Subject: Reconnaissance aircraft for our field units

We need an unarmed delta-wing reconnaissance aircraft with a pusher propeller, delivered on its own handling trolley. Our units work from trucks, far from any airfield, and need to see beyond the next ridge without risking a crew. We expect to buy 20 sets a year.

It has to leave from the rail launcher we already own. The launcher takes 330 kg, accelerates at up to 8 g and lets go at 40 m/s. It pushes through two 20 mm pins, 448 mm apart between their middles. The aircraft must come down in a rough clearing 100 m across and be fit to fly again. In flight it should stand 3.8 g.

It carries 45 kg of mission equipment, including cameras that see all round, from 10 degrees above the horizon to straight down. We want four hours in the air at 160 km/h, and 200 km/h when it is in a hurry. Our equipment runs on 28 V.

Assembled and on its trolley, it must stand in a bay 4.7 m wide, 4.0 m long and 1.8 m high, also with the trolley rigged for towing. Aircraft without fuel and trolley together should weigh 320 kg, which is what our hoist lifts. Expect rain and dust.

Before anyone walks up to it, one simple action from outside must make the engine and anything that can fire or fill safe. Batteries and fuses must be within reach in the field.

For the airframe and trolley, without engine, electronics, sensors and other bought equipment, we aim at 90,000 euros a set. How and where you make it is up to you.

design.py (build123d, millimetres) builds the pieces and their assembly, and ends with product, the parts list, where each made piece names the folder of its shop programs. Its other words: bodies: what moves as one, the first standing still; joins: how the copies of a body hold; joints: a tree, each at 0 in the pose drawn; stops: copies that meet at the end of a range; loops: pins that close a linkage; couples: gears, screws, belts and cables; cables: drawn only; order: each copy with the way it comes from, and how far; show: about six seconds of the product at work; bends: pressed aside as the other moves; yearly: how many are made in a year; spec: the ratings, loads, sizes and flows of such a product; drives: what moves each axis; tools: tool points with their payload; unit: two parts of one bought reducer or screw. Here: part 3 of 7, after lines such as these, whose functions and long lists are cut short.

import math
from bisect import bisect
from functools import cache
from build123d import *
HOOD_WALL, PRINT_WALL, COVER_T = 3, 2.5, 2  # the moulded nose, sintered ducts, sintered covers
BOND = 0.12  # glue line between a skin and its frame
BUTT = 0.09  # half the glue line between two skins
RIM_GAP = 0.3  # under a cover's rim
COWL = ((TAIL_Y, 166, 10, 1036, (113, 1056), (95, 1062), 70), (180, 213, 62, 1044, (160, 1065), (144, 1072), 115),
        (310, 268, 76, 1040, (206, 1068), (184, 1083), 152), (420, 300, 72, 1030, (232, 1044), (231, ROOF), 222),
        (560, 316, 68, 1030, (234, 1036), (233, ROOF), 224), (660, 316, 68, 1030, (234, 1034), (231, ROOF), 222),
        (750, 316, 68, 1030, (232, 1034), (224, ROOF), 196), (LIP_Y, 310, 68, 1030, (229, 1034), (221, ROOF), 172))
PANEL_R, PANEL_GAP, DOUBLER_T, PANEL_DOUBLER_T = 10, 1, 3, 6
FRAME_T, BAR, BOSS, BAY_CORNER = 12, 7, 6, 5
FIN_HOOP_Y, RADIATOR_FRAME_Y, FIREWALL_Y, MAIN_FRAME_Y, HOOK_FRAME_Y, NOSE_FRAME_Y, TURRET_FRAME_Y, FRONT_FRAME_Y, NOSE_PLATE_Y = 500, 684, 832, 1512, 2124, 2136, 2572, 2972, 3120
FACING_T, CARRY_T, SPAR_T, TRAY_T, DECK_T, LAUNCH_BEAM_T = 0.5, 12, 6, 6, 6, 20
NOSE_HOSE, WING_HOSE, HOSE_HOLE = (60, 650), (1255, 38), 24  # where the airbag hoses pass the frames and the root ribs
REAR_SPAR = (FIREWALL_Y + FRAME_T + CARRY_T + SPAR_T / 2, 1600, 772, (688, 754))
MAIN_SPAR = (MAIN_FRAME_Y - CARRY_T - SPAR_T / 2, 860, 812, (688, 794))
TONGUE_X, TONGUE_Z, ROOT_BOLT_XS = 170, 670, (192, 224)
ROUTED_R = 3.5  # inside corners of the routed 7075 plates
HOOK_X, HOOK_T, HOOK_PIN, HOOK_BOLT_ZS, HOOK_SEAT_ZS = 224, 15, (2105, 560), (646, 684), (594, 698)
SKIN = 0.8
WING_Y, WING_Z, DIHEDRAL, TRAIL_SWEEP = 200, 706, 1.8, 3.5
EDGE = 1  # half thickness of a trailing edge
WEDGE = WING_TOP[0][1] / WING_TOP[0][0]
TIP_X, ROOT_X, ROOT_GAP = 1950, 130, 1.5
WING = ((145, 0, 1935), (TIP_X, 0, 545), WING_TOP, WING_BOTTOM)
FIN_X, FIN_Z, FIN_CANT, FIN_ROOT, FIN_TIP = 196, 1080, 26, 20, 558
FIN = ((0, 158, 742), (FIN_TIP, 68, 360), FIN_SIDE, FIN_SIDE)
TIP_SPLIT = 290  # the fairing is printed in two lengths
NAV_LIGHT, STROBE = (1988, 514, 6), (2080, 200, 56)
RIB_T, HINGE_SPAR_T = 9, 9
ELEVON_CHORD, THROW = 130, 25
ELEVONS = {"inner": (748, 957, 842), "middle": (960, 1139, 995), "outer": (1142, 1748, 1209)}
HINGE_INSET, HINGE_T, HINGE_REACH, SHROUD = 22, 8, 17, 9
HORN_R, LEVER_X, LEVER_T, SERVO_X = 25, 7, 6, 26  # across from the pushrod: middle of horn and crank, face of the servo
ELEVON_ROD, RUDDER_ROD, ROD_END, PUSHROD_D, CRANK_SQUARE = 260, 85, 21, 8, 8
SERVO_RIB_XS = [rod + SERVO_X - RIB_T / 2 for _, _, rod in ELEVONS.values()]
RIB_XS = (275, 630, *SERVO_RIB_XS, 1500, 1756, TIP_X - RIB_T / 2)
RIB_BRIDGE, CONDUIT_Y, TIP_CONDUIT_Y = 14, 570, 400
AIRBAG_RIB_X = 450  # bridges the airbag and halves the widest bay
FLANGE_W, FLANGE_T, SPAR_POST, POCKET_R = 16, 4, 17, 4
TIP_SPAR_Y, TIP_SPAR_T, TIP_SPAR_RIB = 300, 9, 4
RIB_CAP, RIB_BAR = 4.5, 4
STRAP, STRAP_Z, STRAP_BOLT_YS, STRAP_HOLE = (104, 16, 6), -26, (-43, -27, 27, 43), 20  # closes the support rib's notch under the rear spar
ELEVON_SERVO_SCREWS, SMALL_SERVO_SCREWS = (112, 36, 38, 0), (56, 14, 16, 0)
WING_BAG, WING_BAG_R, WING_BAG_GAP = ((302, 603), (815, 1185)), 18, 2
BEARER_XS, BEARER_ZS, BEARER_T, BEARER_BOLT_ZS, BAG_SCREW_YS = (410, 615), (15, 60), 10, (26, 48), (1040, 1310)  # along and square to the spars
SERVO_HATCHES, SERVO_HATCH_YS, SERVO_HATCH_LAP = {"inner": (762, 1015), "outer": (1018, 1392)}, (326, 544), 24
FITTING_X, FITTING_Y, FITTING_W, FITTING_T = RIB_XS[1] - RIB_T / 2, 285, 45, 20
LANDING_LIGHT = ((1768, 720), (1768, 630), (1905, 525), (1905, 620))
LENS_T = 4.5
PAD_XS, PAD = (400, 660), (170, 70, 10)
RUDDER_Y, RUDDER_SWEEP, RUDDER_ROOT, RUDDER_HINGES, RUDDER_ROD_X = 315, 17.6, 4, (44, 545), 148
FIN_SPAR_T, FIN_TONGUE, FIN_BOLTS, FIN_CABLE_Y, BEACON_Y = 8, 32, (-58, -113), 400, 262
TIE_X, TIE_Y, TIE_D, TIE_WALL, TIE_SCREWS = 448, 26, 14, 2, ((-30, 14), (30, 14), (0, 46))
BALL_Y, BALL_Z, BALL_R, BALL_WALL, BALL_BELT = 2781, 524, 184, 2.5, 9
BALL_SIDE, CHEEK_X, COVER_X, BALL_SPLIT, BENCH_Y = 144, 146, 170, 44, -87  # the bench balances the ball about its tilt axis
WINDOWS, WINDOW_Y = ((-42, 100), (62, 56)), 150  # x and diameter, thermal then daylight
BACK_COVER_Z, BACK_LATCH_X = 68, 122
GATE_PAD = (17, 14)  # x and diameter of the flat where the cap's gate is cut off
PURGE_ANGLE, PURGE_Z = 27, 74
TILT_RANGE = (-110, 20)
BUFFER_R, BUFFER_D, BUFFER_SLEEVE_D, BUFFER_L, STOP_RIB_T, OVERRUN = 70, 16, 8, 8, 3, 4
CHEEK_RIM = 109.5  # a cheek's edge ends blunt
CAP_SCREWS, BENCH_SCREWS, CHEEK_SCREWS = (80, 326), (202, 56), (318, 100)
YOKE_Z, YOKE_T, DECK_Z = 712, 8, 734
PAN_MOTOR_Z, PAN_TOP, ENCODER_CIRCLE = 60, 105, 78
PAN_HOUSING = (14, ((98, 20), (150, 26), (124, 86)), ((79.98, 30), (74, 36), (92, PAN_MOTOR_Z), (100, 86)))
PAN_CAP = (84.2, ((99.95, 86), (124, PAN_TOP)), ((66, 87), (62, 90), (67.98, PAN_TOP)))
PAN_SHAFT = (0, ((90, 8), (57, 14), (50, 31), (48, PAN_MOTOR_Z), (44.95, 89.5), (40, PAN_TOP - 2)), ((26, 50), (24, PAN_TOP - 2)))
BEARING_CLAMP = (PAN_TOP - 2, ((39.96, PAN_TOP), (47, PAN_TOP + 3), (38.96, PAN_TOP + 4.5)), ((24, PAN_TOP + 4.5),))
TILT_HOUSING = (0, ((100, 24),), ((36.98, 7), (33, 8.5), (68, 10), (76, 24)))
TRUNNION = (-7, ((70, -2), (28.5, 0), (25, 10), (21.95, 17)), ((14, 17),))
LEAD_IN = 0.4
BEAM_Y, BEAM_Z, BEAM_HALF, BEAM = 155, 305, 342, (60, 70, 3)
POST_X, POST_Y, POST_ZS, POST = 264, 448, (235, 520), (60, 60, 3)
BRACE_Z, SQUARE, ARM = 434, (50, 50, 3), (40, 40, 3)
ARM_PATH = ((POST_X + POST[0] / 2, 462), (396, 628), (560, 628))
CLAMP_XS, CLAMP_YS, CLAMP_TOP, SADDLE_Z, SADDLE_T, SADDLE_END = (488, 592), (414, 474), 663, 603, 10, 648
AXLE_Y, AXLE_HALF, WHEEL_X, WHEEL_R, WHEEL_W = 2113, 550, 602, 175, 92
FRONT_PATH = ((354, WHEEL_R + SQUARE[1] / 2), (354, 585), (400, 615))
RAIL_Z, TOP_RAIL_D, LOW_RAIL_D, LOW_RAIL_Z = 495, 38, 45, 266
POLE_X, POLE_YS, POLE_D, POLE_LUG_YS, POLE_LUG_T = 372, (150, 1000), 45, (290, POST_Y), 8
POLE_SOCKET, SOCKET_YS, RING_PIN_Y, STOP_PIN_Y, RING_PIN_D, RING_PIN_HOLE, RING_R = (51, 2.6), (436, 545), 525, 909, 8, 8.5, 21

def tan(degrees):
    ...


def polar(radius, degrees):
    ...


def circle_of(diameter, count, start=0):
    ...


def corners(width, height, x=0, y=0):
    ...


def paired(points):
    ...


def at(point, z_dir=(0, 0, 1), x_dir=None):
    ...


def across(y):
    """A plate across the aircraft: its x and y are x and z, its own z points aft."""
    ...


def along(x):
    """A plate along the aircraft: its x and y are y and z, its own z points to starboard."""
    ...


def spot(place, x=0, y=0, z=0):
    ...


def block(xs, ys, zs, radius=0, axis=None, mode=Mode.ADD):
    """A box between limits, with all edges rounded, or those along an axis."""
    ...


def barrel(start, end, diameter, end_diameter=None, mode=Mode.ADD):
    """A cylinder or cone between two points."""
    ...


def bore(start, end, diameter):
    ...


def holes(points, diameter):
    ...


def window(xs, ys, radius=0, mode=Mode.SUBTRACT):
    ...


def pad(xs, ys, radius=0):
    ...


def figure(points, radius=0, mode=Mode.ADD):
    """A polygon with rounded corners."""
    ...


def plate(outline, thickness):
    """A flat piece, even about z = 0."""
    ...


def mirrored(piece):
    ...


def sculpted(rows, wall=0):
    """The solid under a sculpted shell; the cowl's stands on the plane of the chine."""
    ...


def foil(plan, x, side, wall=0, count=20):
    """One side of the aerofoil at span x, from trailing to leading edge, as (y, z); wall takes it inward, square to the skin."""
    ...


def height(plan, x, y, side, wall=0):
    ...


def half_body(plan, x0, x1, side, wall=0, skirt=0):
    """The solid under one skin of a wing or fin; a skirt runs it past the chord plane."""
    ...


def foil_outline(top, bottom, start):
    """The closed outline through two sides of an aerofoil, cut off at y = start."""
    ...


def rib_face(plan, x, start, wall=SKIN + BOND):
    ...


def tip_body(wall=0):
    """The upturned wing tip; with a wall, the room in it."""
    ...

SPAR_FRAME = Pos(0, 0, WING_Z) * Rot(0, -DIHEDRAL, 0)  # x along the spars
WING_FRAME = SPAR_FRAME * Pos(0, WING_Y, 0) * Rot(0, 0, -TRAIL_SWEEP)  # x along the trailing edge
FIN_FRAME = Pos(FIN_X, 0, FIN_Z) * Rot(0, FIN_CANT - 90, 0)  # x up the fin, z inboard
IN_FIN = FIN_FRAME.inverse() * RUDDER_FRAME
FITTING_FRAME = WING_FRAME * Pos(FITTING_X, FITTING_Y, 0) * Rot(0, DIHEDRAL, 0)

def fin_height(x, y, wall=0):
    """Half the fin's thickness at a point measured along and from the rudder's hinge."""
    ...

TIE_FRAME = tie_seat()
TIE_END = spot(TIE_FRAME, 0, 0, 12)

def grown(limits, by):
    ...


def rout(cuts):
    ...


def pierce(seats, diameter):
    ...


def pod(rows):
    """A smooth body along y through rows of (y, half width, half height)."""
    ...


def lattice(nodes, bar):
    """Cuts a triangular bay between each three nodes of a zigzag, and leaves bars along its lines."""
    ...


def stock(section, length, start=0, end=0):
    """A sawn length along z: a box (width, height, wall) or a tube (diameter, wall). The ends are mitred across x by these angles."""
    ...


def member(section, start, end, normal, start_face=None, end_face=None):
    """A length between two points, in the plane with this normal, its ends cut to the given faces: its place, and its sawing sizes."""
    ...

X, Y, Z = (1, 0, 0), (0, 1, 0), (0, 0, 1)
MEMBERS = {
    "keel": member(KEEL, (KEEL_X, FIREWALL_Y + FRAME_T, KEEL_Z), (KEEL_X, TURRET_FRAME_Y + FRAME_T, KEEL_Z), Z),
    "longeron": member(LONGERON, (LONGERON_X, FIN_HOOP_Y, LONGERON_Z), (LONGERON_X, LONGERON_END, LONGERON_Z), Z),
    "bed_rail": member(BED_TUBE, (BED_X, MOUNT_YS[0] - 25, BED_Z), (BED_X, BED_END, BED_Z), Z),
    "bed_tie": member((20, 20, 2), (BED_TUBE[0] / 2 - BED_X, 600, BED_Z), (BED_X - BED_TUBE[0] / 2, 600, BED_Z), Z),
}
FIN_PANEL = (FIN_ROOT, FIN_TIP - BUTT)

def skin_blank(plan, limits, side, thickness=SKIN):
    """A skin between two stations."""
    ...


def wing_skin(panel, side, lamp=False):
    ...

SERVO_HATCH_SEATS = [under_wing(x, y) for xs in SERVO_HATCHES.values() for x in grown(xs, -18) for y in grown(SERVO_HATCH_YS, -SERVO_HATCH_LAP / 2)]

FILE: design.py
@cache
def servo_hatch(name):
    xs = SERVO_HATCHES[name]
    with BuildPart() as part:
        add(half_body(WING, *xs, -1, -COVER_T, 5))
        block(xs, SERVO_HATCH_YS, (-100, -5), 15, Axis.Z, Mode.INTERSECT)
        add(half_body(WING, *xs, -1, -RIM_GAP, 10), mode=Mode.SUBTRACT)
        pierce([seat * Pos(0, 0, COVER_T) for seat in SERVO_HATCH_SEATS if xs[0] < seat.position.X < xs[1]], 4.5)
    return part.part


def make_right_inner_servo_hatch():
    return servo_hatch("inner")


def make_left_inner_servo_hatch():
    return mirrored(servo_hatch("inner"))


def make_right_outer_servo_hatch():
    return servo_hatch("outer")


def make_left_outer_servo_hatch():
    return mirrored(servo_hatch("outer"))


def make_right_inner_top_skin():
    return wing_skin("inner", 1)


def make_right_inner_bottom_skin():
    return wing_skin("inner", -1)


def make_right_outer_top_skin():
    return wing_skin("outer", 1, True)


def make_right_outer_bottom_skin():
    return wing_skin("outer", -1, True)


def make_left_inner_top_skin():
    return mirrored(wing_skin("inner", 1))


def make_left_inner_bottom_skin():
    return mirrored(wing_skin("inner", -1))


def make_left_outer_top_skin():
    return mirrored(wing_skin("outer", 1))


def make_left_outer_bottom_skin():
    return mirrored(wing_skin("outer", -1))


@cache
def make_right_airbag_lid():
    with BuildPart() as part:
        add(skin_blank(WING, WING_BAG[0], -1, COVER_T))
        block(*WING_BAG, (-150, 0), WING_BAG_R, Axis.Z, Mode.INTERSECT)
        for x, y in WING_BAG_SCREWS:
            bore((x, y, -150), (x, y, 0), 10)
    return part.part


def make_left_airbag_lid():
    return mirrored(make_right_airbag_lid())


def make_landing_light_lens():
    with BuildPart() as part:
        for side in (1, -1):
            add(half_body(WING, 1750, TIP_X, side))
        for side in (1, -1):
            add(half_body(WING, 1750, TIP_X, side, LENS_T, 10) & Solid.make_box(400, 900, 60, Plane((1650, 0, -30 + 30 * side))), mode=Mode.SUBTRACT)
        with BuildSketch():
            figure(LANDING_LIGHT, 8)
            offset(amount=-BOND)
        extrude(amount=60, both=True, mode=Mode.INTERSECT)
    return part.part


def flange_ys(spar):
    """A spar's flanges point away from the other spar."""
    face = spar[0] + SPAR_T / 2 if spar is REAR_SPAR else spar[0] - SPAR_T / 2 + FLANGE_W
    return face - FLANGE_W, face


def spar_height(spar, x, side):
    return side * min(side * height(WING, *spot(WING_FRAME.inverse() * SPAR_FRAME, x, y)[:2], side, SKIN + BOND) for y in flange_ys(spar))


def spar_crossing(spar, rib_x):
    """Where a rib crosses a spar: along the spar, and along the rib."""
    cos, sin = polar(1, TRAIL_SWEEP)
    on_rib = (sum(flange_ys(spar)) / 2 - WING_Y + rib_x * sin) / cos
    return rib_x * cos + on_rib * sin, on_rib


def rib_crossings(spar):
    return [x for x in (spar_crossing(spar, rib_x)[0] for rib_x in sorted((*RIB_XS, AIRBAG_RIB_X))) if x < spar[1]]


STRAP_X = RIB_XS[1] + (RIB_T + STRAP[2]) / 2
STRAP_Y = spar_crossing(REAR_SPAR, RIB_XS[1])[1]


@cache
def spar_pockets(spar):
    """The bays between a spar's flanges and posts, and the step down to its tongue."""
    posts = [*rib_crossings(spar), spar[1]]
    with BuildSketch() as pockets:
        pad((TONGUE_X - 10, posts[0] - SPAR_POST / 2), (spar_height(spar, 274, -1) - 10, spar_height(spar, 274, 1) + 20), POCKET_R)
        for bay in zip(posts, posts[1:]):
            start, end = grown(bay, -SPAR_POST / 2)
            upper, lower = ([(x, spar_height(spar, x, side) - side * FLANGE_T) for x in (start, (start + end) / 2, end)] for side in (1, -1))
            face = Face(Wire([Edge.make_three_point_arc(*lower), Edge.make_line(lower[-1], upper[-1]), Edge.make_three_point_arc(*upper[::-1]), Edge.make_line(upper[0], lower[0])]))
            add(face.fillet_2d(POCKET_R, face.vertices()))
    return pockets.sketch


@cache
def spar_outline(spar):
    _, end, top, bolt_zs = spar

    def local(x, z):
        return tuple(spot(SPAR_FRAME.inverse(), x, 0, z)[::2])

    upper, lower = ([(x, spar_height(spar, x, side)) for x in (274 + (end - 274) * polar(1, 90 * k / 14)[1] for k in range(15))] for side in (1, -1))
    crossings = rib_crossings(spar)
    with BuildSketch() as outline:
        with BuildLine():
            Spline(*lower)
            Line(lower[-1], upper[-1])
            Spline(*upper[::-1])
            Polyline(upper[0], local(262, top), local(TONGUE_X, top), local(TONGUE_X, TONGUE_Z), local(274, TONGUE_Z), lower[0])
        make_face()
        fillet([outline.vertices().sort_by_distance(corner)[0] for corner in (local(262, top), local(274, TONGUE_Z))], 8)
        for x in crossings:
            window(grown((x, x), RIB_T / 2 + 0.55), (spar_height(spar, x, 1) - RIB_BRIDGE - ROUTED_R, 200), ROUTED_R)
        for x in range(400, end - 60, 95):
            high, low = spar_height(spar, x, 1), spar_height(spar, x, -1)
            if all(abs(x - rib) > 0.25 * (high - low) + 18 for rib in (*crossings, *BEARER_XS)):
                holes([(x, (high + low) / 2)], 2 * round(0.21 * (high - low)))
        holes([local(x, z) for x in ROOT_BOLT_XS for z in bolt_zs], 12.2)
        holes([(x, z) for x in BEARER_XS for z in BEARER_BOLT_ZS], 6.2)
        if spar is REAR_SPAR:
            holes([(spar_crossing(spar, STRAP_X)[0], STRAP_Z)], STRAP_HOLE)
    return outline.sketch


@cache
def wing_spar(spar):
    """A milled channel that fills the aerofoil, with a tongue for four root bolts of class 10.9"""
    side = 1 if spar is REAR_SPAR else -1
    with BuildPart() as part:
        extrude(spar_outline(spar).moved(Pos(0, 0, -side * SPAR_T / 2)), amount=FLANGE_W, dir=(0, 0, side))
        extrude(spar_pockets(spar).moved(Pos(0, 0, side * SPAR_T / 2)), amount=FLANGE_W, dir=(0, 0, side), mode=Mode.SUBTRACT)
    return part.part


def make_right_main_spar():
    return wing_spar(MAIN_SPAR)


def make_left_main_spar():
    return mirrored(wing_spar(MAIN_SPAR))


def make_right_rear_spar():
    return wing_spar(REAR_SPAR)


def make_left_rear_spar():
    return mirrored(wing_spar(REAR_SPAR))


BEARER_YS = (REAR_SPAR[0] + SPAR_T / 2, MAIN_SPAR[0] - SPAR_T / 2)


def make_airbag_bearer():
    """Two of them take a wing airbag's 11 kN to both spars, at 180 MPa"""
    with BuildPart() as part:
        block(BEARER_YS, BEARER_ZS, (-BEARER_T / 2, BEARER_T / 2))
        for z in BEARER_BOLT_ZS:
            for end, inside in zip(BEARER_YS, grown(BEARER_YS, -16)):
                bore((end, z, 0), (inside, z, 0), 6)
        for y in BAG_SCREW_YS:
            bore((y, BEARER_ZS[0], 0), (y, BEARER_ZS[0] + 12, 0), 5)
    return part.part


RIB_START = ELEVON_CHORD + HINGE_REACH + HINGE_SPAR_T
WING_BAG_SCREWS = [tuple(spot(WING_FRAME.inverse() * SPAR_FRAME, x, y)[:2]) for x in BEARER_XS for y in BAG_SCREW_YS]
BAG_SEAT_Z = BEARER_ZS[0] - 10
LAMP_SCREWS = [(y, 4) for y in (545, 570)]
ELEVON_HINGES = [(x, inward) for a, b, _ in ELEVONS.values() for x, inward in ((a + HINGE_INSET, 1), (b - HINGE_INSET, -1))]


def truss(limits, solid, depth_at):
    """Cuts a rib or spar between its limits to a lattice, but for the solid stretches; depth_at gives its upper or lower edge at a station."""
    start = limits[0]
    for end, resume in sorted([*solid, (limits[1], limits[1])]):
        end = min(end, limits[1])
        if end - start > 20:
            middle = (start + end) / 2
            count = max(1, round((end - start) / max(depth_at(middle, 1) - depth_at(middle, -1), 50)))
            stations = [start, *(start + (end - start) * k / count for k in range(count + 1)), end]
            lattice([(s, depth_at(s, (-1) ** k) - (-1) ** k * (RIB_CAP - RIB_BAR / 2)) for k, s in enumerate(stations)], RIB_BAR)
        start = max(start, resume)


def wing_rib(number):
    """Lattice ribs count from the root; three of them carry the servos, and number 0 is the airbag rib"""
    x = RIB_XS[number - 1] if number else AIRBAG_RIB_X
    outboard = x + RIB_T / 2
    conduit = CONDUIT_Y if x < 1400 else TIP_CONDUIT_Y
    shaft, heel = ELEVON_CHORD + ELEVON_ROD, 50 if outboard == TIP_X else RIB_START
    solid = [grown((conduit, conduit), 18)]

    def depth_at(y, side):
        return height(WING, outboard, y, side, SKIN + BOND)

    with BuildSketch() as outline:
        add(rib_face(WING, outboard, heel))
        for spar in (REAR_SPAR, MAIN_SPAR):
            on_spar, y = spar_crossing(spar, x)
            if on_spar < spar[1]:
                window(grown((y, y), FLANGE_W / 2 + 0.8), (-200, spar_height(spar, on_spar, 1) - RIB_BRIDGE + 0.1))
                solid.append(grown((y, y), FLANGE_W / 2 + 5))
        if x >= RIB_XS[TIP_SPAR_RIB] and outboard < TIP_X:
            window(grown((TIP_SPAR_Y, TIP_SPAR_Y), TIP_SPAR_T / 2 + 0.2), (-200, tip_spar_height(x, 1) - RIB_BRIDGE + 0.1))
            solid.append(grown((TIP_SPAR_Y, TIP_SPAR_Y), TIP_SPAR_T))
        holes([(conduit, 8)], 30)
        if x in SERVO_RIB_XS:
            servo_screws = [(shaft + y, z) for y, z in corners(*ELEVON_SERVO_SCREWS)]
            holes([(shaft, 0)], 16)
            holes(servo_screws, 5.5)
            solid += [grown((y, y), 11) for y in (shaft, *(y for y, _ in servo_screws))]
        if number == 0:
            bag, roof = grown(WING_BAG[1], 4), BEARER_ZS[0] + 3
            window(bag, (-200, roof), ROUTED_R)
            truss(grown(bag, -2), [], lambda y, side: depth_at(y, 1) if side > 0 else roof)
            solid.append(grown(bag, 4))
        if number == 1:
            holes([WING_HOSE], HOSE_HOLE)
            solid.append((1240, 1270))
        if number == 2:  # solid from the trolley's fitting to past the strap: 330 N m give 25 MPa
            holes([(FITTING_Y, z) for z in (-11, 11)], 6.6)
            holes([(STRAP_Y + y, STRAP_Z) for y in STRAP_BOLT_YS], 6)
            for y in (350, 420, 495):
                holes([(y, 0)], 2 * round(0.6 * depth_at(y, 1)))
            solid.append((FITTING_Y - 16, STRAP_Y + STRAP[0] / 2))
        if number == 7:
            holes(LAMP_SCREWS, 5.5)
            solid.append(grown([y for y, _ in LAMP_SCREWS], 10))
        if outboard == TIP_X:
            solid += [(heel, RIB_START + 4), grown((TIP_SPAR_Y, TIP_SPAR_Y), TIP_SPAR_T)]
        truss((heel + 4, foil(WING, outboard, 1)[-1][0] - 30), solid, depth_at)
    return plate(outline, RIB_T)


def make_rib_strap():
    """Passes through the rear spar and carries the support rib's lower cap across it: 4.5 kN on two M6 a side"""
    with BuildSketch() as outline:
        SlotOverall(*STRAP[:2])
        holes([(y, 0) for y in STRAP_BOLT_YS], 6.2)
    return plate(outline, STRAP[2])


def tip_spar_height(x, side):
    return side * min(side * height(WING, x, y, side, SKIN + BOND) for y in grown((TIP_SPAR_Y, TIP_SPAR_Y), TIP_SPAR_T / 2))


def make_tip_spar():
    """Overlaps the rear spar by one bay and runs on to the tip rib"""
    start, end, ribs = RIB_XS[TIP_SPAR_RIB] - 12, TIP_X - RIB_T, RIB_XS[TIP_SPAR_RIB:-1]
    upper, lower = ([(x, tip_spar_height(x, side)) for x in (start + (end - start) * k / 10 for k in range(11))] for side in (1, -1))
    with BuildSketch() as outline:
        with BuildLine():
            Spline(*lower)
            Line(lower[-1], upper[-1])
            Spline(*upper[::-1])
            Line(upper[0], lower[0])
        make_face()
        for x in ribs:
            window(grown((x, x), RIB_T / 2 + 0.2), (tip_spar_height(x, 1) - RIB_BRIDGE, 100))
        truss((start, end - 4), [grown((x, x), 12) for x in ribs], tip_spar_height)
    return plate(outline, TIP_SPAR_T)


def make_root_rib():
    return wing_rib(1)


def make_airbag_rib():
    return wing_rib(0)


def make_support_rib():
    return wing_rib(2)


def make_inner_servo_rib():
    return wing_rib(3)


def make_middle_servo_rib():
    return wing_rib(4)


def make_outer_servo_rib():
    return wing_rib(5)


def make_outer_rib():
    return wing_rib(6)


def make_lamp_rib():
    return wing_rib(7)


def make_tip_rib():
    return wing_rib(8)


def make_wing_hinge_spar():
    half = EDGE + WEDGE * (ELEVON_CHORD + HINGE_REACH) - SKIN - 0.1
    with BuildSketch() as outline:
        pad((RIB_XS[0] - RIB_T / 2, TIP_X - RIB_T), (-half, half))
        for x, _ in ELEVON_HINGES:
            window(grown((x, x), HINGE_T / 2 + 0.2), (-4.1, 4.1))
        for x in range(RIB_XS[0] + 35, TIP_X - 40, 48):
            if all(abs(x - hinge) > 38 for hinge, _ in ELEVON_HINGES):
                window(grown((x, x), 21.5), grown((-half, half), -RIB_CAP), BAY_CORNER)
    return plate(outline, HINGE_SPAR_T)


def surface_edges(x, chord, radius, edge=EDGE, wall=0):
    """A control surface across its hinge, from one side of the trailing edge round the nose to the other; wall takes it inward."""
    turn = 90 + math.degrees(math.asin(radius / math.hypot(chord, edge)) - math.atan2(edge, chord))
    (y, z), (dy, dz) = polar(radius - wall, turn), polar(wall, turn)
    return [Edge.make_line((x, -chord - dy, edge - dz), (x, y, z)), Edge.make_three_point_arc((x, y, z), (x, radius - wall, 0), (x, y, -z)),
            Edge.make_line((x, y, -z), (x, -chord - dy, dz - edge))]


def surface_section(*sizes):
    edges = surface_edges(*sizes)
    return Wire([*edges, Edge.make_line(edges[-1] @ 1, edges[0] @ 0)])


ELEVON_NOSE = EDGE + WEDGE * ELEVON_CHORD
HINGE_SLOT, HORN_SLOT = (HINGE_T + 1, 13), (LEVER_T + 0.2, 48)  # width, and reach behind the hinge
RUDDER_SECTIONS = [(x, chord, 0.095 * chord, 0.01 * chord) for x, chord in ((-10, 160), (620, 66))]  # along the hinge, chord, nose radius, half the edge
PIN_D, PIN_L, PIN_HOLE, PIN_THREAD = 5, 50, 5.05, 6
SURFACE_SKIN, SURFACE_RIB_T, SURFACE_BAY = 0.5, 6, 190
ELEVON_SECTION = (ELEVON_CHORD, ELEVON_NOSE, SURFACE_SKIN + BOND / 2)  # the skin's two edges are bonded to each other
RUDDER_SPLIT = 315  # its frame is printed in two lengths


def turned_to(lay, shape):
    with BuildPart() as part:
        add(lay * shape)
    return part.part


ELEVON_HINGE = WING_FRAME * Pos(0, ELEVON_CHORD, 0)


def nose_slots(hinges, horn):
    """Slots for the hinge arms and the horn: (x, width, reach)."""
    return [*((x, *HINGE_SLOT) for x in hinges), (horn, *HORN_SLOT)]


def slot_nose(slots):
    for x, width, reach in slots:
        block(grown((x, x), width / 2), (-reach, 40), (-20, 20), mode=Mode.SUBTRACT)


def elevon_slots(name):
    start, end, rod = ELEVONS[name]
    return nose_slots((start + HINGE_INSET, end - HINGE_INSET), rod + LEVER_X)


def elevon(name):
    """One sheet, wrapped round its ribs."""
    start, end, _ = ELEVONS[name]
    outer, inner = (surface_edges(start, *ELEVON_SECTION, wall) for wall in (0, SURFACE_SKIN))
    with BuildPart() as part:
        extrude(Face(Wire([*outer, Edge.make_line(outer[-1] @ 1, inner[-1] @ 1), *inner, Edge.make_line(inner[0] @ 0, outer[0] @ 0)])), amount=end - start, dir=X)
        slot_nose(elevon_slots(name))
    return part.part


def elevon_rib_xs(name):
    """The middles of an elevon's inner ribs: beside both hinges, either side of the horn, and evenly between"""
    start, end, rod = ELEVONS[name]
    first, last = grown((start, end), -HINGE_INSET - (HINGE_SLOT[0] + SURFACE_RIB_T) / 2)
    before, after = grown((rod + LEVER_X,) * 2, (HORN_SLOT[0] + SURFACE_RIB_T) / 2)
    bays = math.ceil((last - after) / SURFACE_BAY)
    return [first, before, *(after + (last - after) * k / bays for k in range(bays + 1))]


ELEVON_RIBS = [(name, x) for name in ELEVONS for x in elevon_rib_xs(name)]
ELEVON_END_XS = [x for start, end, _ in ELEVONS.values() for x in grown((start, end), -SURFACE_RIB_T / 2)]


def elevon_rib(pin_hole, lightening=()):
    with BuildSketch() as outline:
        add(Face(surface_section(0, *ELEVON_SECTION, SURFACE_SKIN + 0.05).moved(along(0).inverse())))
        window((-ELEVON_CHORD - 1, 10 - ELEVON_CHORD), (-5, 5))
        holes([(0, 0)], pin_hole)
        for y, diameter in lightening:
            holes([(y, 0)], diameter)
    return plate(outline, SURFACE_RIB_T)


def make_elevon_rib():
    return elevon_rib(PIN_HOLE, ((-18, 16), (-38, 12), (-55, 9)))


def make_elevon_end_rib():
    """Closes the elevon, and is tapped for the hinge pin."""
    return elevon_rib(PIN_THREAD)


def make_inner_elevon():
    return elevon("inner")


def make_middle_elevon():
    return elevon("middle")


def make_outer_elevon():
    return elevon("outer")


RUDDER_SLOTS = nose_slots(RUDDER_HINGES, RUDDER_ROD_X - LEVER_X)
RUDDER_PINS = ((RUDDER_HINGES[0] + 16 - PIN_L, 1), (RUDDER_HINGES[1] - 16 + PIN_L, -1))  # outer end, and the way in


def rudder_body(wall=0):
    return Solid.make_loft([surface_section(*section, wall) for section in RUDDER_SECTIONS], ruled=True)


def trim_rudder():
    split(bisect_by=Plane(IN_FIN.inverse() * along(RUDDER_ROOT)))
    split(bisect_by=Plane(IN_FIN.inverse() * along(FIN_TIP)), keep=Keep.BOTTOM)
    slot_nose(RUDDER_SLOTS)


def rudder_skin(side):
    def section(sizes):
        outer, inner = (surface_edges(*sizes, wall) for wall in (0, SURFACE_SKIN))
        return Wire([*outer, Edge.make_line(outer[-1] @ 1, inner[-1] @ 1), *inner, Edge.make_line(inner[0] @ 0, outer[0] @ 0)])

    with BuildPart() as part:
        add(Solid.make_loft([section(sizes) for sizes in RUDDER_SECTIONS], ruled=True))
        split(bisect_by=Plane((0, 0, side * BUTT), z_dir=(0, 0, side)))
        trim_rudder()
    return part.part


def make_rudder_port_skin():
    return rudder_skin(1)


def make_rudder_starboard_skin():
    return rudder_skin(-1)


def rudder_frame(keep):
    """Nose spar, ribs and trailing edge in one, between the two skins"""
    (x0, chord0, *_), (x1, chord1, *_) = RUDDER_SECTIONS
    with BuildPart() as part:
        add(rudder_body(SURFACE_SKIN + 0.1))
        trim_rudder()
        with BuildSketch():
            for bay in ((62, 128), (154, 228), (234, RUDDER_SPLIT - 5), (RUDDER_SPLIT + 5, 415), (421, 520)):
                figure([*((x, 2) for x in bay), *((x, 14 - chord0 + (chord0 - chord1) * (x - x0) / (x1 - x0)) for x in bay[::-1])], BAY_CORNER)
            figure([(x0, 5 - chord0), (x1, 7 - chord1), (x1, -chord0 - 1), (x0, -chord0 - 1)])
        extrude(amount=20, both=True, mode=Mode.SUBTRACT)
        for x, inward in RUDDER_PINS:
            bore((x - 20 * inward, 0, 0), (x + (PIN_L + 1) * inward, 0, 0), PIN_HOLE)
        split(bisect_by=Plane(along(RUDDER_SPLIT)), keep=keep)
    return part.part


def make_lower_rudder_frame():
    return rudder_frame(Keep.BOTTOM)


def make_upper_rudder_frame():
    return rudder_frame(Keep.TOP)


def hinge_arm(foot):
    """An M4 screw through a backing plate draws its foot against the hinge spar; the tenon locates it."""
    end = HINGE_REACH + HINGE_SPAR_T - 0.1
    with BuildPart() as part:
        with BuildSketch():
            Circle(6.5)
            figure([(0, -5.5), (HINGE_REACH, -foot / 2), (HINGE_REACH, foot / 2), (0, 5.5)])
            pad((0, end), (-4, 4))
            holes([(0, 0)], 7)
        extrude(amount=HINGE_T / 2, both=True)
        bore((end, 0, 0), (end - 11, 0, 0), 4)
    return part.part


def make_hinge_arm():
    return hinge_arm(25)


def make_rudder_arm():
    return hinge_arm(13)


def make_hinge_backing():
    with BuildSketch() as outline:
        RectangleRounded(30, 13, 2)
        holes([(0, 0)], 4.5)
    return plate(outline, DOUBLER_T)


def make_horn():
    with BuildSketch() as outline:
        figure([(-44, -7), (7, -7), (7, HORN_R), (-7, HORN_R), (-22, 7), (-44, 7)])
        with Locations((0, HORN_R)):
            Circle(7)
        holes([(0, HORN_R)], 5)
        holes([(0, 0)], 6)
    return plate(outline, LEVER_T)


def make_servo_crank():
    with BuildSketch() as outline:
        Circle(10)
        with Locations((0, HORN_R / 2)):
            SlotCenterToCenter(HORN_R, 14, rotation=90)
        Rectangle(CRANK_SQUARE, CRANK_SQUARE, mode=Mode.SUBTRACT)
        holes([(0, HORN_R)], 5)
    return plate(outline, LEVER_T)


def pushrod(centres):
    length = centres - 2 * ROD_END
    with BuildPart() as part:
        barrel((0, 0, 0), (0, 0, length), PUSHROD_D)
        bore((0, 0, 0), (0, 0, 14), 5)
        bore((0, 0, length), (0, 0, length - 14), 5)
    return part.part


def make_elevon_pushrod():
    return pushrod(ELEVON_ROD)


def make_rudder_pushrod():
    return pushrod(RUDDER_ROD)


def make_linkage_blister():
    with BuildPart() as part:
        add(pod(((0, 18, 27), (70, 16, 19), (150, 13, 7), (185, 8, 2))))
        add(pod(((-1, 15, 24.5), (70, 13, 16.5), (150, 10, 4.5), (165, 8, 2))), mode=Mode.SUBTRACT)
        split(bisect_by=Plane.XY)
    return part.part


def make_rub_pad():
    with BuildSketch() as outline:
        RectangleRounded(*PAD[:2], 20)
    return plate(outline, PAD[2])

FITTING_DROP = FITTING_FRAME.position.Z - SADDLE_Z - 0.02


def make_support_fitting():
    """Hangs from a rib; its foot stands level on the trolley."""
    with BuildPart() as part:
        with BuildSketch():
            figure([(-FITTING_W, -FITTING_DROP), (0, -FITTING_DROP), (30 * tan(DIHEDRAL), -30), (-22 * tan(DIHEDRAL), 22), (-FITTING_W, 20)])
            holes([(-FITTING_W / 2, -62)], 16)
        extrude(amount=FITTING_T / 2, both=True)
        for z in (-11, 11):
            bore(*(spot(Rot(0, 0, DIHEDRAL), x, z) for x in (1, -15)), 6)
        bore((-FITTING_W / 2, -FITTING_DROP, 0), (-FITTING_W / 2, 22 - FITTING_DROP, 0), 10)
    return part.part


@cache
def tip_shell():
    return tip_body() - tip_body(3)


@cache
def tip_fairing(front):
    x, y, z = NAV_LIGHT if front else STROBE
    with BuildPart() as part:
        add(tip_shell())
        split(bisect_by=Plane(across(TIP_SPLIT)), keep=Keep.BOTTOM if front else Keep.TOP)
        if front:
            barrel((x, y - 45, z), (x, y, z), 36)
            bore((x, y - 15, z), (x, y + 30, z), 30.2)
            bore((x, y - 60, z), (x, y, z), 12)
        else:
            barrel((x, y, z - 16), (x, y, z), 18)
            bore((x, y, z - 6), (x, y, z + 5), 14.2)
            bore((x, y, z), (x, y, z + 5), 24)
            bore((x, y, z - 13), (x, y, z), 6)
            bore((x, y, z - 12), (2030, y, 9), 5)
    return part.part


def make_right_front_tip():
    return tip_fairing(True)


def make_right_rear_tip():
    return tip_fairing(False)


def make_left_front_tip():
    return mirrored(tip_fairing(True))


def make_left_rear_tip():
    return mirrored(tip_fairing(False))


# ================================================================ fins
TIE_SEATS = [FIN_FRAME.inverse() * TIE_FRAME * Pos(x, y, 0) for x, y in TIE_SCREWS]
SERVO_COVER, FIN_PLATE = ((62, 186), (32, 150)), ((270, 430), (42, 114))


def outside_fin(x, y):
    """On the fin's outer skin, measured along and from the rudder's hinge, z outward."""
    a, b, c = (Vector(x + dx, y + dy, -fin_height(x + dx, y + dy)) for dx, dy in ((0, 0), (0, 3), (3, 0)))
    return at(a, (b - a).cross(c - a), b - a)


def cover_seats(cover):
    return [outside_fin(x, y) for x in grown(cover[0], -7) for y in grown(cover[1], -7)]


FIN_COVER_SEATS = cover_seats(SERVO_COVER) + cover_seats(FIN_PLATE)


@cache
def fin_openings(side):
    with BuildSketch() as cuts:
        pad((-60, 680), (-220, SHROUD))
        if side < 0:
            pad(grown(SERVO_COVER[0], -10), (SERVO_COVER[1][0] + 10, SERVO_COVER[1][1] - 10), 8)
            pad((RUDDER_ROD_X - 13, RUDDER_ROD_X + 11), (0, 17), 3.5)
    return [(IN_FIN * Pos(0, 0, 50), cuts.sketch, 100)]


@cache
def fin_skin(side):
    with BuildPart() as part:
        add(skin_blank(FIN, FIN_PANEL, side))
        rout(fin_openings(side))
        pierce(TIE_SEATS if side > 0 else [IN_FIN * seat for seat in FIN_COVER_SEATS], 3.4)
    return part.part


def make_right_fin_inner_skin():
    return fin_skin(1)


def make_right_fin_outer_skin():
    return fin_skin(-1)


def make_left_fin_inner_skin():
    return mirrored(fin_skin(1))


def make_left_fin_outer_skin():
    return mirrored(fin_skin(-1))


def fin_core(x0, x1, wall, start=200):
    return Solid.make_loft([foil_outline(foil(FIN, x, 1, wall), foil(FIN, x, -1, wall), start).moved(along(x)) for x in (x0, x1)], ruled=True)


SHOE_TOP, SHOE_TURN = FIN_ROOT + 10, Rot(0, 0, 45)  # the shoe is drawn askew, as it lies in the printer


@cache
def make_right_fin_shoe():
    """The fin's root rib, shaped to the cowl's shoulder."""
    with BuildPart() as shoe:
        add(fin_core(-30, FIN_ROOT - BOND, 0))
        add(fin_core(FIN_ROOT - 5, SHOE_TOP, SKIN + BOND))
        split(bisect_by=Plane(IN_FIN * across(HINGE_REACH)), keep=Keep.BOTTOM)
        add(sculpted(COWL, -BOND).moved(FIN_FRAME.inverse()), mode=Mode.SUBTRACT)
        block((-50, 50), grown((FIN_HOOP_Y - FIN_SPAR_T, FIN_HOOP_Y), 0.2), grown((0, 0), FIN_TONGUE / 2 + 0.2), mode=Mode.SUBTRACT)
        bore((-50, FIN_CABLE_Y, 0), (50, FIN_CABLE_Y, 0), 18)
    return turned_to(SHOE_TURN, shoe.part)


def make_left_fin_shoe():
    return mirrored(make_right_fin_shoe())


def make_fin_spar():
    shoulder = SHOE_TOP + ROUTED_R
    edge = [(x, min(height(FIN, x, y, 1, SKIN + BOND) for y in (FIN_HOOP_Y - FIN_SPAR_T, FIN_HOOP_Y))) for x in (shoulder, 90, 150, 200, 240, 270, 295, 315)]
    with BuildSketch() as outline:
        with BuildLine():
            Spline(*edge[::-1])
            Polyline(edge[0], (shoulder, FIN_TONGUE / 2), (FIN_BOLTS[1] - 16, FIN_TONGUE / 2), (FIN_BOLTS[1] - 16, 0), (edge[-1][0], 0), edge[-1])
        make_face()
        mirror(about=Plane.XZ)
        fillet([outline.vertices().sort_by_distance((shoulder, side * FIN_TONGUE / 2))[0] for side in (1, -1)], ROUTED_R)
        holes([(x, 0) for x in FIN_BOLTS], 8.2)
    return plate(outline, FIN_SPAR_T)


def make_fin_hinge_spar():
    ends = [(x, fin_height(x, HINGE_REACH, SKIN + 0.1)) for x in (27, 566)]
    with BuildSketch() as outline:
        figure(ends + [(x, -z) for x, z in ends[::-1]])
        for x in RUDDER_HINGES:
            window(grown((x, x), HINGE_T / 2 + 0.2), (-4.1, 4.1))
        for x in range(90, 480, 48):
            window(grown((x, x), 21.5), grown((0, 0), round(fin_height(x, HINGE_REACH, SKIN) - RIB_CAP)), ROUTED_R)
    return plate(outline, HINGE_SPAR_T)


def make_fin_servo_rib():
    xs = (RUDDER_ROD_X - SERVO_X, RUDDER_ROD_X - SERVO_X + RIB_T)
    edge = [(y, min(fin_height(x, y, SKIN + BOND) for x in xs)) for y in (HINGE_REACH + HINGE_SPAR_T, 70, 110, 150, 195)]
    with BuildSketch() as outline:
        with BuildLine():
            Spline(*edge[::-1])
            Polyline(edge[0], (edge[0][0], 0), (edge[-1][0], 0), edge[-1])
        make_face()
        mirror(about=Plane.XZ)
        holes([(RUDDER_ROD, 0), (48, 0)], 14)
        holes([(RUDDER_ROD + y, z) for y, z in corners(*SMALL_SERVO_SCREWS)], 4.5)
    return plate(outline, RIB_T)


def make_fin_tip_rib():
    with BuildSketch() as outline:
        add(rib_face(FIN, FIN_TIP, 156))
        holes([(BEACON_Y, 0)], 8.5)
    return plate(outline, RIB_T)


def screw_bosses(cover):
    for seat in cover_seats(cover):
        barrel(spot(seat, z=1), spot(seat, z=COVER_T), 8)
        pierce([seat * Pos(0, 0, COVER_T)], 3.4)


@cache
def make_right_servo_cover():
    """Closes the fin's servo bay; the pushrod leaves by its blister."""
    seat = Pos(RUDDER_ROD_X, 0, -16)
    with BuildPart() as lips:  # they locate it in the opening
        for xs in zip(grown(SERVO_COVER[0], -10 - BOND), grown(SERVO_COVER[0], -12)):
            block(xs, grown(SERVO_COVER[1], -20), (-40, 0))
        add(fin_core(40, 260, SKIN, 150).moved(IN_FIN.inverse()), mode=Mode.SUBTRACT)
    with BuildPart() as part:
        with BuildSketch():
            pad(*SERVO_COVER, 10)
        extrude(amount=-40)
        add(fin_core(40, 260, -1.6, 150).moved(IN_FIN.inverse()), mode=Mode.INTERSECT)
        add(pod(((33, 15, 20), (85, 18.5, 25), (115, 15, 20), (144, 4, 8))).moved(seat), mode=Mode.ADD)
        add(pod(((31, 13, 18), (85, 16.5, 23), (113, 13, 18), (134, 5, 9))).moved(seat), mode=Mode.SUBTRACT)
        screw_bosses(SERVO_COVER)
        add(fin_core(40, 260, -RIM_GAP, 150).moved(IN_FIN.inverse()) - lips.part, mode=Mode.SUBTRACT)
    return part.part


def make_left_servo_cover():
    return mirrored(make_right_servo_cover())


@cache
def make_right_fin_plate():
    """The oblong plate on the fin's outer face."""
    with BuildPart() as part:
        block(*FIN_PLATE, (-40, 0), 10, Axis.Z)
        for wall, mode in ((-1.6, Mode.INTERSECT), (-RIM_GAP, Mode.SUBTRACT)):
            add(fin_core(240, 480, wall, 150).moved(IN_FIN.inverse()), mode=mode)
        screw_bosses(FIN_PLATE)
    return part.part


def make_left_fin_plate():
    return mirrored(make_right_fin_plate())


@cache
def make_right_tie_plate():
    def point(x, y=0):
        return spot(TIE_FRAME.inverse(), TIE_END[0] - x, TIE_END[1] + y, TIE_END[2])

    with BuildPart() as part:
        with BuildSketch():
            figure([(-68, -14), (68, -14), (0, 64)], 8)
        extrude(amount=3)
        barrel(point(-22), point(24), TIE_D + 8)
        split(bisect_by=Plane.XY.offset(RIM_GAP))
        bore(point(0), point(30), TIE_D + 0.3)
        bore(point(14, -15), point(14, 15), 4.2)
        with Locations(*TIE_SCREWS):
            Hole(1.7)
    return part.part


def make_left_tie_plate():
    return mirrored(make_right_tie_plate())


def make_tie_backing():
    with BuildSketch() as outline:
        figure([(-48, 6), (48, 6), (0, 58)], 5)
        holes(TIE_SCREWS, 3)
    return plate(outline, DOUBLER_T)


TIE_LENGTH = 2 * TIE_END[0] - 1


def make_tie_rod():
    with BuildPart() as part:
        add(stock((TIE_D, TIE_WALL), TIE_LENGTH))
        for z in (13.5, TIE_LENGTH - 13.5):
            bore((-10, 0, z), (10, 0, z), 4.1)
    return part.part


# ================================================================ camera turret
def turned_outline(sizes):
    """The outside and the inside of a turned piece as (radius, z), with a lead-in on every edge that stands out."""
    start, lines = sizes[0], []
    for steps, out in ((sizes[1], 1), (sizes[2], -1)):
        points, low = [], start
        for k, (diameter, high) in enumerate(steps):
            r = diameter / 2
            proud = [not 0 <= j < len(steps) or out * (diameter - steps[j][0]) > 0 for j in (k - 1, k + 1)]
            points += [(r - out * LEAD_IN, low), (r, low + LEAD_IN)] if proud[0] else [(r, low)]
            points += [(r, high - LEAD_IN), (r - out * LEAD_IN, high)] if proud[1] else [(r, high)]
            low = high
        lines.append(points)
    return lines


def spun(points, radius=0, mode=Mode.ADD):
    """Revolves an outline of (radius, z) about z."""
    with BuildSketch(Plane.XZ) as outline:
        figure(points, radius)
    revolve(outline.sketch, Axis.Z, mode=mode)


# Holes of the turned pieces: bolt circle, count, first angle, diameter, from z, to z, tapped
TURNED_HOLES = {
    PAN_HOUSING: ((137, 6, 0, 5.5, 26, 20, False), (112, 6, 30, 4, 86, 73, True)),
    PAN_CAP: ((112, 6, 30, 4.5, PAN_TOP, 86, False), (ENCODER_CIRCLE, 3, 0, 3, PAN_TOP, PAN_TOP - 7, True), (91, 1, 270, 6, PAN_TOP, PAN_CAP[0], False)),
    PAN_SHAFT: ((72, 6, 30, 5, 0, 8, True), (32, 3, 0, 3, PAN_TOP - 2, PAN_TOP - 11, True)),
    BEARING_CLAMP: ((32, 3, 0, 3.4, PAN_TOP + 4.5, PAN_TOP - 2, False),),
    TILT_HOUSING: ((88, 6, 0, 3, 24, 16, True),),
    TRUNNION: ((54, 4, 45, 4, -7, -2, True),),
}


def turned(sizes):
    outside, inside = turned_outline(sizes)
    spun(outside + inside[::-1])
    for circle, count, first, diameter, z0, z1, _ in TURNED_HOLES[sizes]:
        for x, y in circle_of(circle, count, first):
            bore((x, y, z0), (x, y, z1), diameter)


def make_pan_housing():
    with BuildPart() as part:
        turned(PAN_HOUSING)
    return part.part


def make_pan_cap():
    with BuildPart() as part:
        turned(PAN_CAP)
    return part.part


def make_pan_shaft():
    with BuildPart() as part:
        turned(PAN_SHAFT)
        bore((-50, 0, 4), (50, 0, 4), 5.5)
    return part.part


def make_tilt_housing():
    with BuildPart() as part:
        turned(TILT_HOUSING)
        bore((0, 36, 16.5), (0, 55, 16.5), 10)
    return part.part


def make_trunnion():
    with BuildPart() as part:
        turned(TRUNNION)
    return part.part


def make_bearing_clamp():
    """Centred in the upper bearing's bore; its own pilot centres the encoder ring."""
    with BuildPart() as part:
        turned(BEARING_CLAMP)
    return part.part


def make_slip_ring_plate():
    with BuildSketch() as outline:
        Circle(42)
        holes([(0, 0)], 24.4)
        holes(circle_of(ENCODER_CIRCLE, 3), 3.4)
        holes(circle_of(35, 3, 60), 3)
    return plate(outline, 3)


def make_yoke_plate():
    with BuildSketch() as outline:
        Circle(BALL_R)
        Rectangle(2 * BALL_R + 2, 220, mode=Mode.INTERSECT)
        holes(circle_of(72, 6, 30) + corners(*CHEEK_SCREWS), 5.5)
        holes(paired([(162, 0)]), 16)
        holes(corners(190, 110), 64)
    return plate(outline, YOKE_T)


def globe(radius):
    """A sphere with its poles on the tilt axis."""
    return Solid.make_sphere(radius, Plane(origin=(0, 0, 0), x_dir=(0, 0, 1), z_dir=X), angle1=-90, angle2=90)


PURGE_SEATS = [at((*polar(BALL_R - 0.5, angle), PURGE_Z), (*polar(1, angle), 0)) for angle in (PURGE_ANGLE, -PURGE_ANGLE)]


def bell(radius, high):
    with BuildPart() as body:
        with BuildSketch(Plane.YZ):
            Circle(radius)
            window((-radius, radius), (0, radius))
            pad((-radius, radius), (0, high))
            split(bisect_by=Plane.YZ)
        revolve(axis=Axis.Z)
    return body.part


CHEEK_TOP = YOKE_Z - BALL_Z


def cheek_outline(radius):
    with BuildPart() as body:
        with BuildSketch(Plane.YZ):
            Circle(radius)
            pad((-radius, radius), (0, CHEEK_TOP))
        extrude(amount=BALL_R + 1)
    return body.part


def cheek_casting():
    """Its outside, and the room in it."""
    with BuildPart() as room:
        add(bell(BALL_R - BALL_WALL, CHEEK_TOP - 14))
        split(bisect_by=Plane.YZ.offset(CHEEK_X - 5))
        add(cheek_outline(CHEEK_RIM - BALL_WALL), mode=Mode.INTERSECT)
        bore((0, 0, 0), (BALL_R, 0, 0), 107)
        bore((COVER_X - 3, 0, 0), (BALL_R, 0, 0), 121)
        for x, y, z in map(spot, PURGE_SEATS):
            bore((x - 13, 0.97 * y, z), (BALL_R, 0.97 * y, z), 16)
        for angle, side in zip(grown(TILT_RANGE, OVERRUN), (1, -1)):
            with Locations(Rot(angle, 0, 0) * Pos(CHEEK_X, -(CHEEK_RIM + 50) / 2, side * (BUFFER_D + STOP_RIB_T) / 2)):
                Box(2 * (BALL_R - CHEEK_X), CHEEK_RIM - 50, STOP_RIB_T, mode=Mode.SUBTRACT)
    with BuildPart() as outside:
        add(bell(BALL_R, CHEEK_TOP))
        split(bisect_by=Plane.YZ.offset(CHEEK_X))
        add(cheek_outline(CHEEK_RIM), mode=Mode.INTERSECT)
        bore((0, 0, 0), (BALL_R, 0, 0), TILT_HOUSING[1][0][0] + 0.2)
        bore((COVER_X, 0, 0), (BALL_R + 1, 0, 0), 115)
        for seat in PURGE_SEATS:
            barrel(spot(seat), spot(seat, z=2), 13, 17, Mode.SUBTRACT)
    return outside.part, room.part


def hollow(outside, room):
    add(outside)
    add(room, mode=Mode.SUBTRACT)


def make_yoke_cheek():
    with BuildPart() as part:
        hollow(*cheek_casting())
        bore((162.5, 0, 0), (162.5, 0, CHEEK_TOP), 11)
        for x, y in corners(*CHEEK_SCREWS)[:2]:
            bore((x, y, CHEEK_TOP), (x, y, CHEEK_TOP - 15), 5)
        for seat in PURGE_SEATS:  # ports for drying gas, each shut by a screw
            bore(spot(seat), spot(seat, z=-20), 5)
    return part.part


def cover_casting():
    with BuildPart() as outside:
        add(globe(BALL_R))
        barrel((COVER_X, 0, 0), (BALL_R + 1, 0, 0), 113, mode=Mode.INTERSECT)
        for y, z in circle_of(88, 6):
            bore((COVER_X + 5, y, z), (BALL_R, y, z), 6.5)
    return outside.part, Solid.make_cone(38, 25, 9, Plane.YZ.offset(COVER_X))


def make_cheek_cover():
    with BuildPart() as part:
        hollow(*cover_casting())
        for y, z in circle_of(88, 6):
            bore((COVER_X, y, z), (BALL_R, y, z), 3.4)
    return part.part


@cache
def ball_outside():
    with BuildPart() as part:
        add(globe(BALL_R))
        block(grown((0, 0), BALL_SIDE), (-200, 200), (-200, 200), mode=Mode.INTERSECT)
        for x in (-104, 104):
            add(Solid.make_torus(math.sqrt(BALL_R ** 2 - x ** 2), 0.8, Plane(origin=(x, 0, 0), x_dir=Z, z_dir=X)), mode=Mode.SUBTRACT)
    return part.part


@cache
def ball_room():
    """Lugs, bosses and the thick belt at each trunnion run along y, the way the cores draw."""
    with BuildPart() as room:
        add(globe(BALL_R - BALL_WALL))
        barrel((0, -200, 0), (0, 200, 0), 2 * math.floor(math.sqrt((BALL_R - BALL_WALL) ** 2 - BALL_SPLIT ** 2)), mode=Mode.INTERSECT)
        block(grown((0, 0), BALL_SIDE - BALL_WALL), (-200, 200), (-200, 200), mode=Mode.INTERSECT)
        for side in (1, -1):
            block((side * (BALL_SIDE - BALL_BELT), side * BALL_SIDE), (-200, 39), (-39, 39), 38, Axis.X, Mode.SUBTRACT)
        for x, z in corners(*CAP_SCREWS):
            block((x - 8, x + 8), (-200, 200), (z - math.copysign(8, z), math.copysign(BALL_R, z)), mode=Mode.SUBTRACT)
        for x, z in corners(*BENCH_SCREWS):
            bore((x, BENCH_Y, z), (x, -BALL_R, z), 12)
        for x, diameter in WINDOWS:
            bore((x, WINDOW_Y - 4, 0), (x, BALL_R, 0), diameter + 8)
    return room.part


def body_casting():
    with BuildPart() as outside:
        add(ball_outside())
        split(bisect_by=Plane(across(BALL_SPLIT)))
        add(Solid.make_torus(24, 0.8, Plane(across(-math.sqrt(BALL_R ** 2 - 24 ** 2)))), mode=Mode.SUBTRACT)
        for z in (-BACK_COVER_Z, BACK_COVER_Z):
            add(Solid.make_torus(math.sqrt(BALL_R ** 2 - z ** 2), 0.7, Plane((0, 0, z), (-1, 0, 0), Z), major_angle=180), mode=Mode.SUBTRACT)
            for x in (-BACK_LATCH_X, BACK_LATCH_X):
                for half_width, half_high, proud in ((6, 22, 1.5), (4, 13, 4)):
                    add(Solid.make_box(2 * half_width, BALL_R, 2 * half_high, Plane((x - half_width, -BALL_R, z - half_high))) & globe(BALL_R + proud))
    return outside.part, ball_room()


def cap_casting():
    with BuildPart() as outside:
        add(ball_outside())
        split(bisect_by=Plane(across(BALL_SPLIT)), keep=Keep.BOTTOM)
        barrel((GATE_PAD[0], WINDOW_Y, 0), (GATE_PAD[0], BALL_R, 0), GATE_PAD[1])
        for x, z in corners(*CAP_SCREWS):
            block((x - 5, x + 5), (BALL_SPLIT + 9, BALL_R), (z - math.copysign(5, z), math.copysign(BALL_R + 5, z)), 4.5, Axis.Y, Mode.SUBTRACT)
        for x, diameter in WINDOWS:
            bore((x, WINDOW_Y - 4, 0), (x, BALL_R, 0), diameter - 10)
            bore((x, WINDOW_Y, 0), (x, BALL_R + 1, 0), diameter + 2)
    return outside.part, ball_room()


TRUNNION_SEATS = [Solid.make_cylinder(TRUNNION[1][0][0] / 2 + 0.15, 40, Plane((side * (BALL_SIDE - 5), 0, 0), z_dir=(side, 0, 0))) for side in (1, -1)]


def make_ball_body():
    """A thin investment casting; the back cover, its four latches and its drier plug are in one with it"""
    with BuildPart() as part:
        hollow(*body_casting())
        add(TRUNNION_SEATS, mode=Mode.SUBTRACT)
        bore((-BALL_R, 0, 0), (BALL_R, 0, 0), 16)
        for y, z in circle_of(54, 4, 45):
            bore((-BALL_R, y, z), (BALL_R, y, z), 4.5)
        for y, pattern in ((BALL_SPLIT, CAP_SCREWS), (BENCH_Y, BENCH_SCREWS)):
            for x, z in corners(*pattern):
                bore((x, y, z), (x, y - 10, z), 4)
        bore((BALL_SIDE, -BUFFER_R, 0), (BALL_SIDE - BALL_BELT, -BUFFER_R, 0), 5)
    return part.part


def make_ball_cap():
    with BuildPart() as part:
        hollow(*cap_casting())
        for x, z in corners(*CAP_SCREWS):
            bore((x, BALL_SPLIT, z), (x, BALL_R, z), 4.8)  # ISO 273 coarse
    return part.part


CAMERA_SCREWS = [(x, z) for x, _ in WINDOWS for z in (-24, 24)]
GYRO_SCREWS = [(20, z) for z in (-18, 18)]


def make_optical_bench():
    with BuildSketch() as outline:
        RectangleRounded(216, 104, 12)
        holes(corners(*BENCH_SCREWS) + CAMERA_SCREWS + GYRO_SCREWS, 4.5)
        holes([(20, 0)], 10)
    return plate(outline, 4)


# ================================================================ trolley
def bent_members(section, path, y, start_face):
    """Two lengths along a path of (x, z), mitred where they meet."""
    a, b, c = (Vector(x, y, z) for x, z in path)
    knee = tuple((b - a).normalized() + (c - b).normalized())
    return member(section, a, b, Y, start_face, knee), member(section, b, c, Y, knee)


POST_FRONT, POST_REAR, AXLE_REAR = POST_Y + POST[1] / 2, POST_Y - POST[1] / 2, AXLE_Y - SQUARE[0] / 2
FRONT_X = FRONT_PATH[0][0]
MEMBERS["cradle_arm"], MEMBERS["cradle_beam"] = bent_members(ARM, ARM_PATH, POST_Y, X)
MEMBERS["front_post"], _ = bent_members(SQUARE, FRONT_PATH, AXLE_Y, Z)
MEMBERS.update({
    "front_knee": (_[0], (*_[1][:3], -math.degrees(math.atan2(FRONT_PATH[2][1] - FRONT_PATH[1][1], FRONT_PATH[2][0] - FRONT_X)))),
    "rear_beam": member(BEAM, (-BEAM_HALF, BEAM_Y, BEAM_Z), (BEAM_HALF, BEAM_Y, BEAM_Z), Z),
    "beam_stub": member(SQUARE, (POST_X, BEAM_Y + BEAM[0] / 2, BEAM_Z), (POST_X, POST_REAR, BEAM_Z), Z),
    "rear_post": member(POST, (POST_X, POST_Y, POST_ZS[0]), (POST_X, POST_Y, POST_ZS[1]), Y),
    "cross_brace": member(SQUARE, (POST[0] / 2 - POST_X, POST_Y, BRACE_Z), (POST_X - POST[0] / 2, POST_Y, BRACE_Z), Z),
    "pole_socket": member(POLE_SOCKET, *((POLE_X, y, BEAM_Z) for y in SOCKET_YS), Z),
    "axle_beam": member(SQUARE, (-AXLE_HALF, AXLE_Y, WHEEL_R), (AXLE_HALF, AXLE_Y, WHEEL_R), Z),
    "top_rail": member((TOP_RAIL_D, 2), (POST_X + 8, POST_FRONT, RAIL_Z), (FRONT_X - 5, AXLE_REAR, RAIL_Z), Z, Y, Y),
    "low_rail": member((LOW_RAIL_D, 2), (POST_X, POST_FRONT, LOW_RAIL_Z), (POST_X, AXLE_REAR, WHEEL_R), X, Y, Y),
    "lifting_handle": member((25, 2), (FRONT_PATH[2][0] + 4, AXLE_Y, 628), (596, AXLE_Y, 628), Z),
    "tow_pole": member((POLE_D, 2), *((POLE_X, y, BEAM_Z) for y in POLE_YS), Z),
    "cradle_pin": member((20, 0), (HOOK_X - 16, *HOOK_PIN), (FRONT_X - SQUARE[0] / 2, *HOOK_PIN), Z),
})


def make_rear_beam():
    return stock(*MEMBERS["rear_beam"][1])


def make_beam_stub():
    return stock(*MEMBERS["beam_stub"][1])


def make_rear_post():
    return stock(*MEMBERS["rear_post"][1])


def make_cross_brace():
    return stock(*MEMBERS["cross_brace"][1])


def make_cradle_arm():
    return stock(*MEMBERS["cradle_arm"][1])
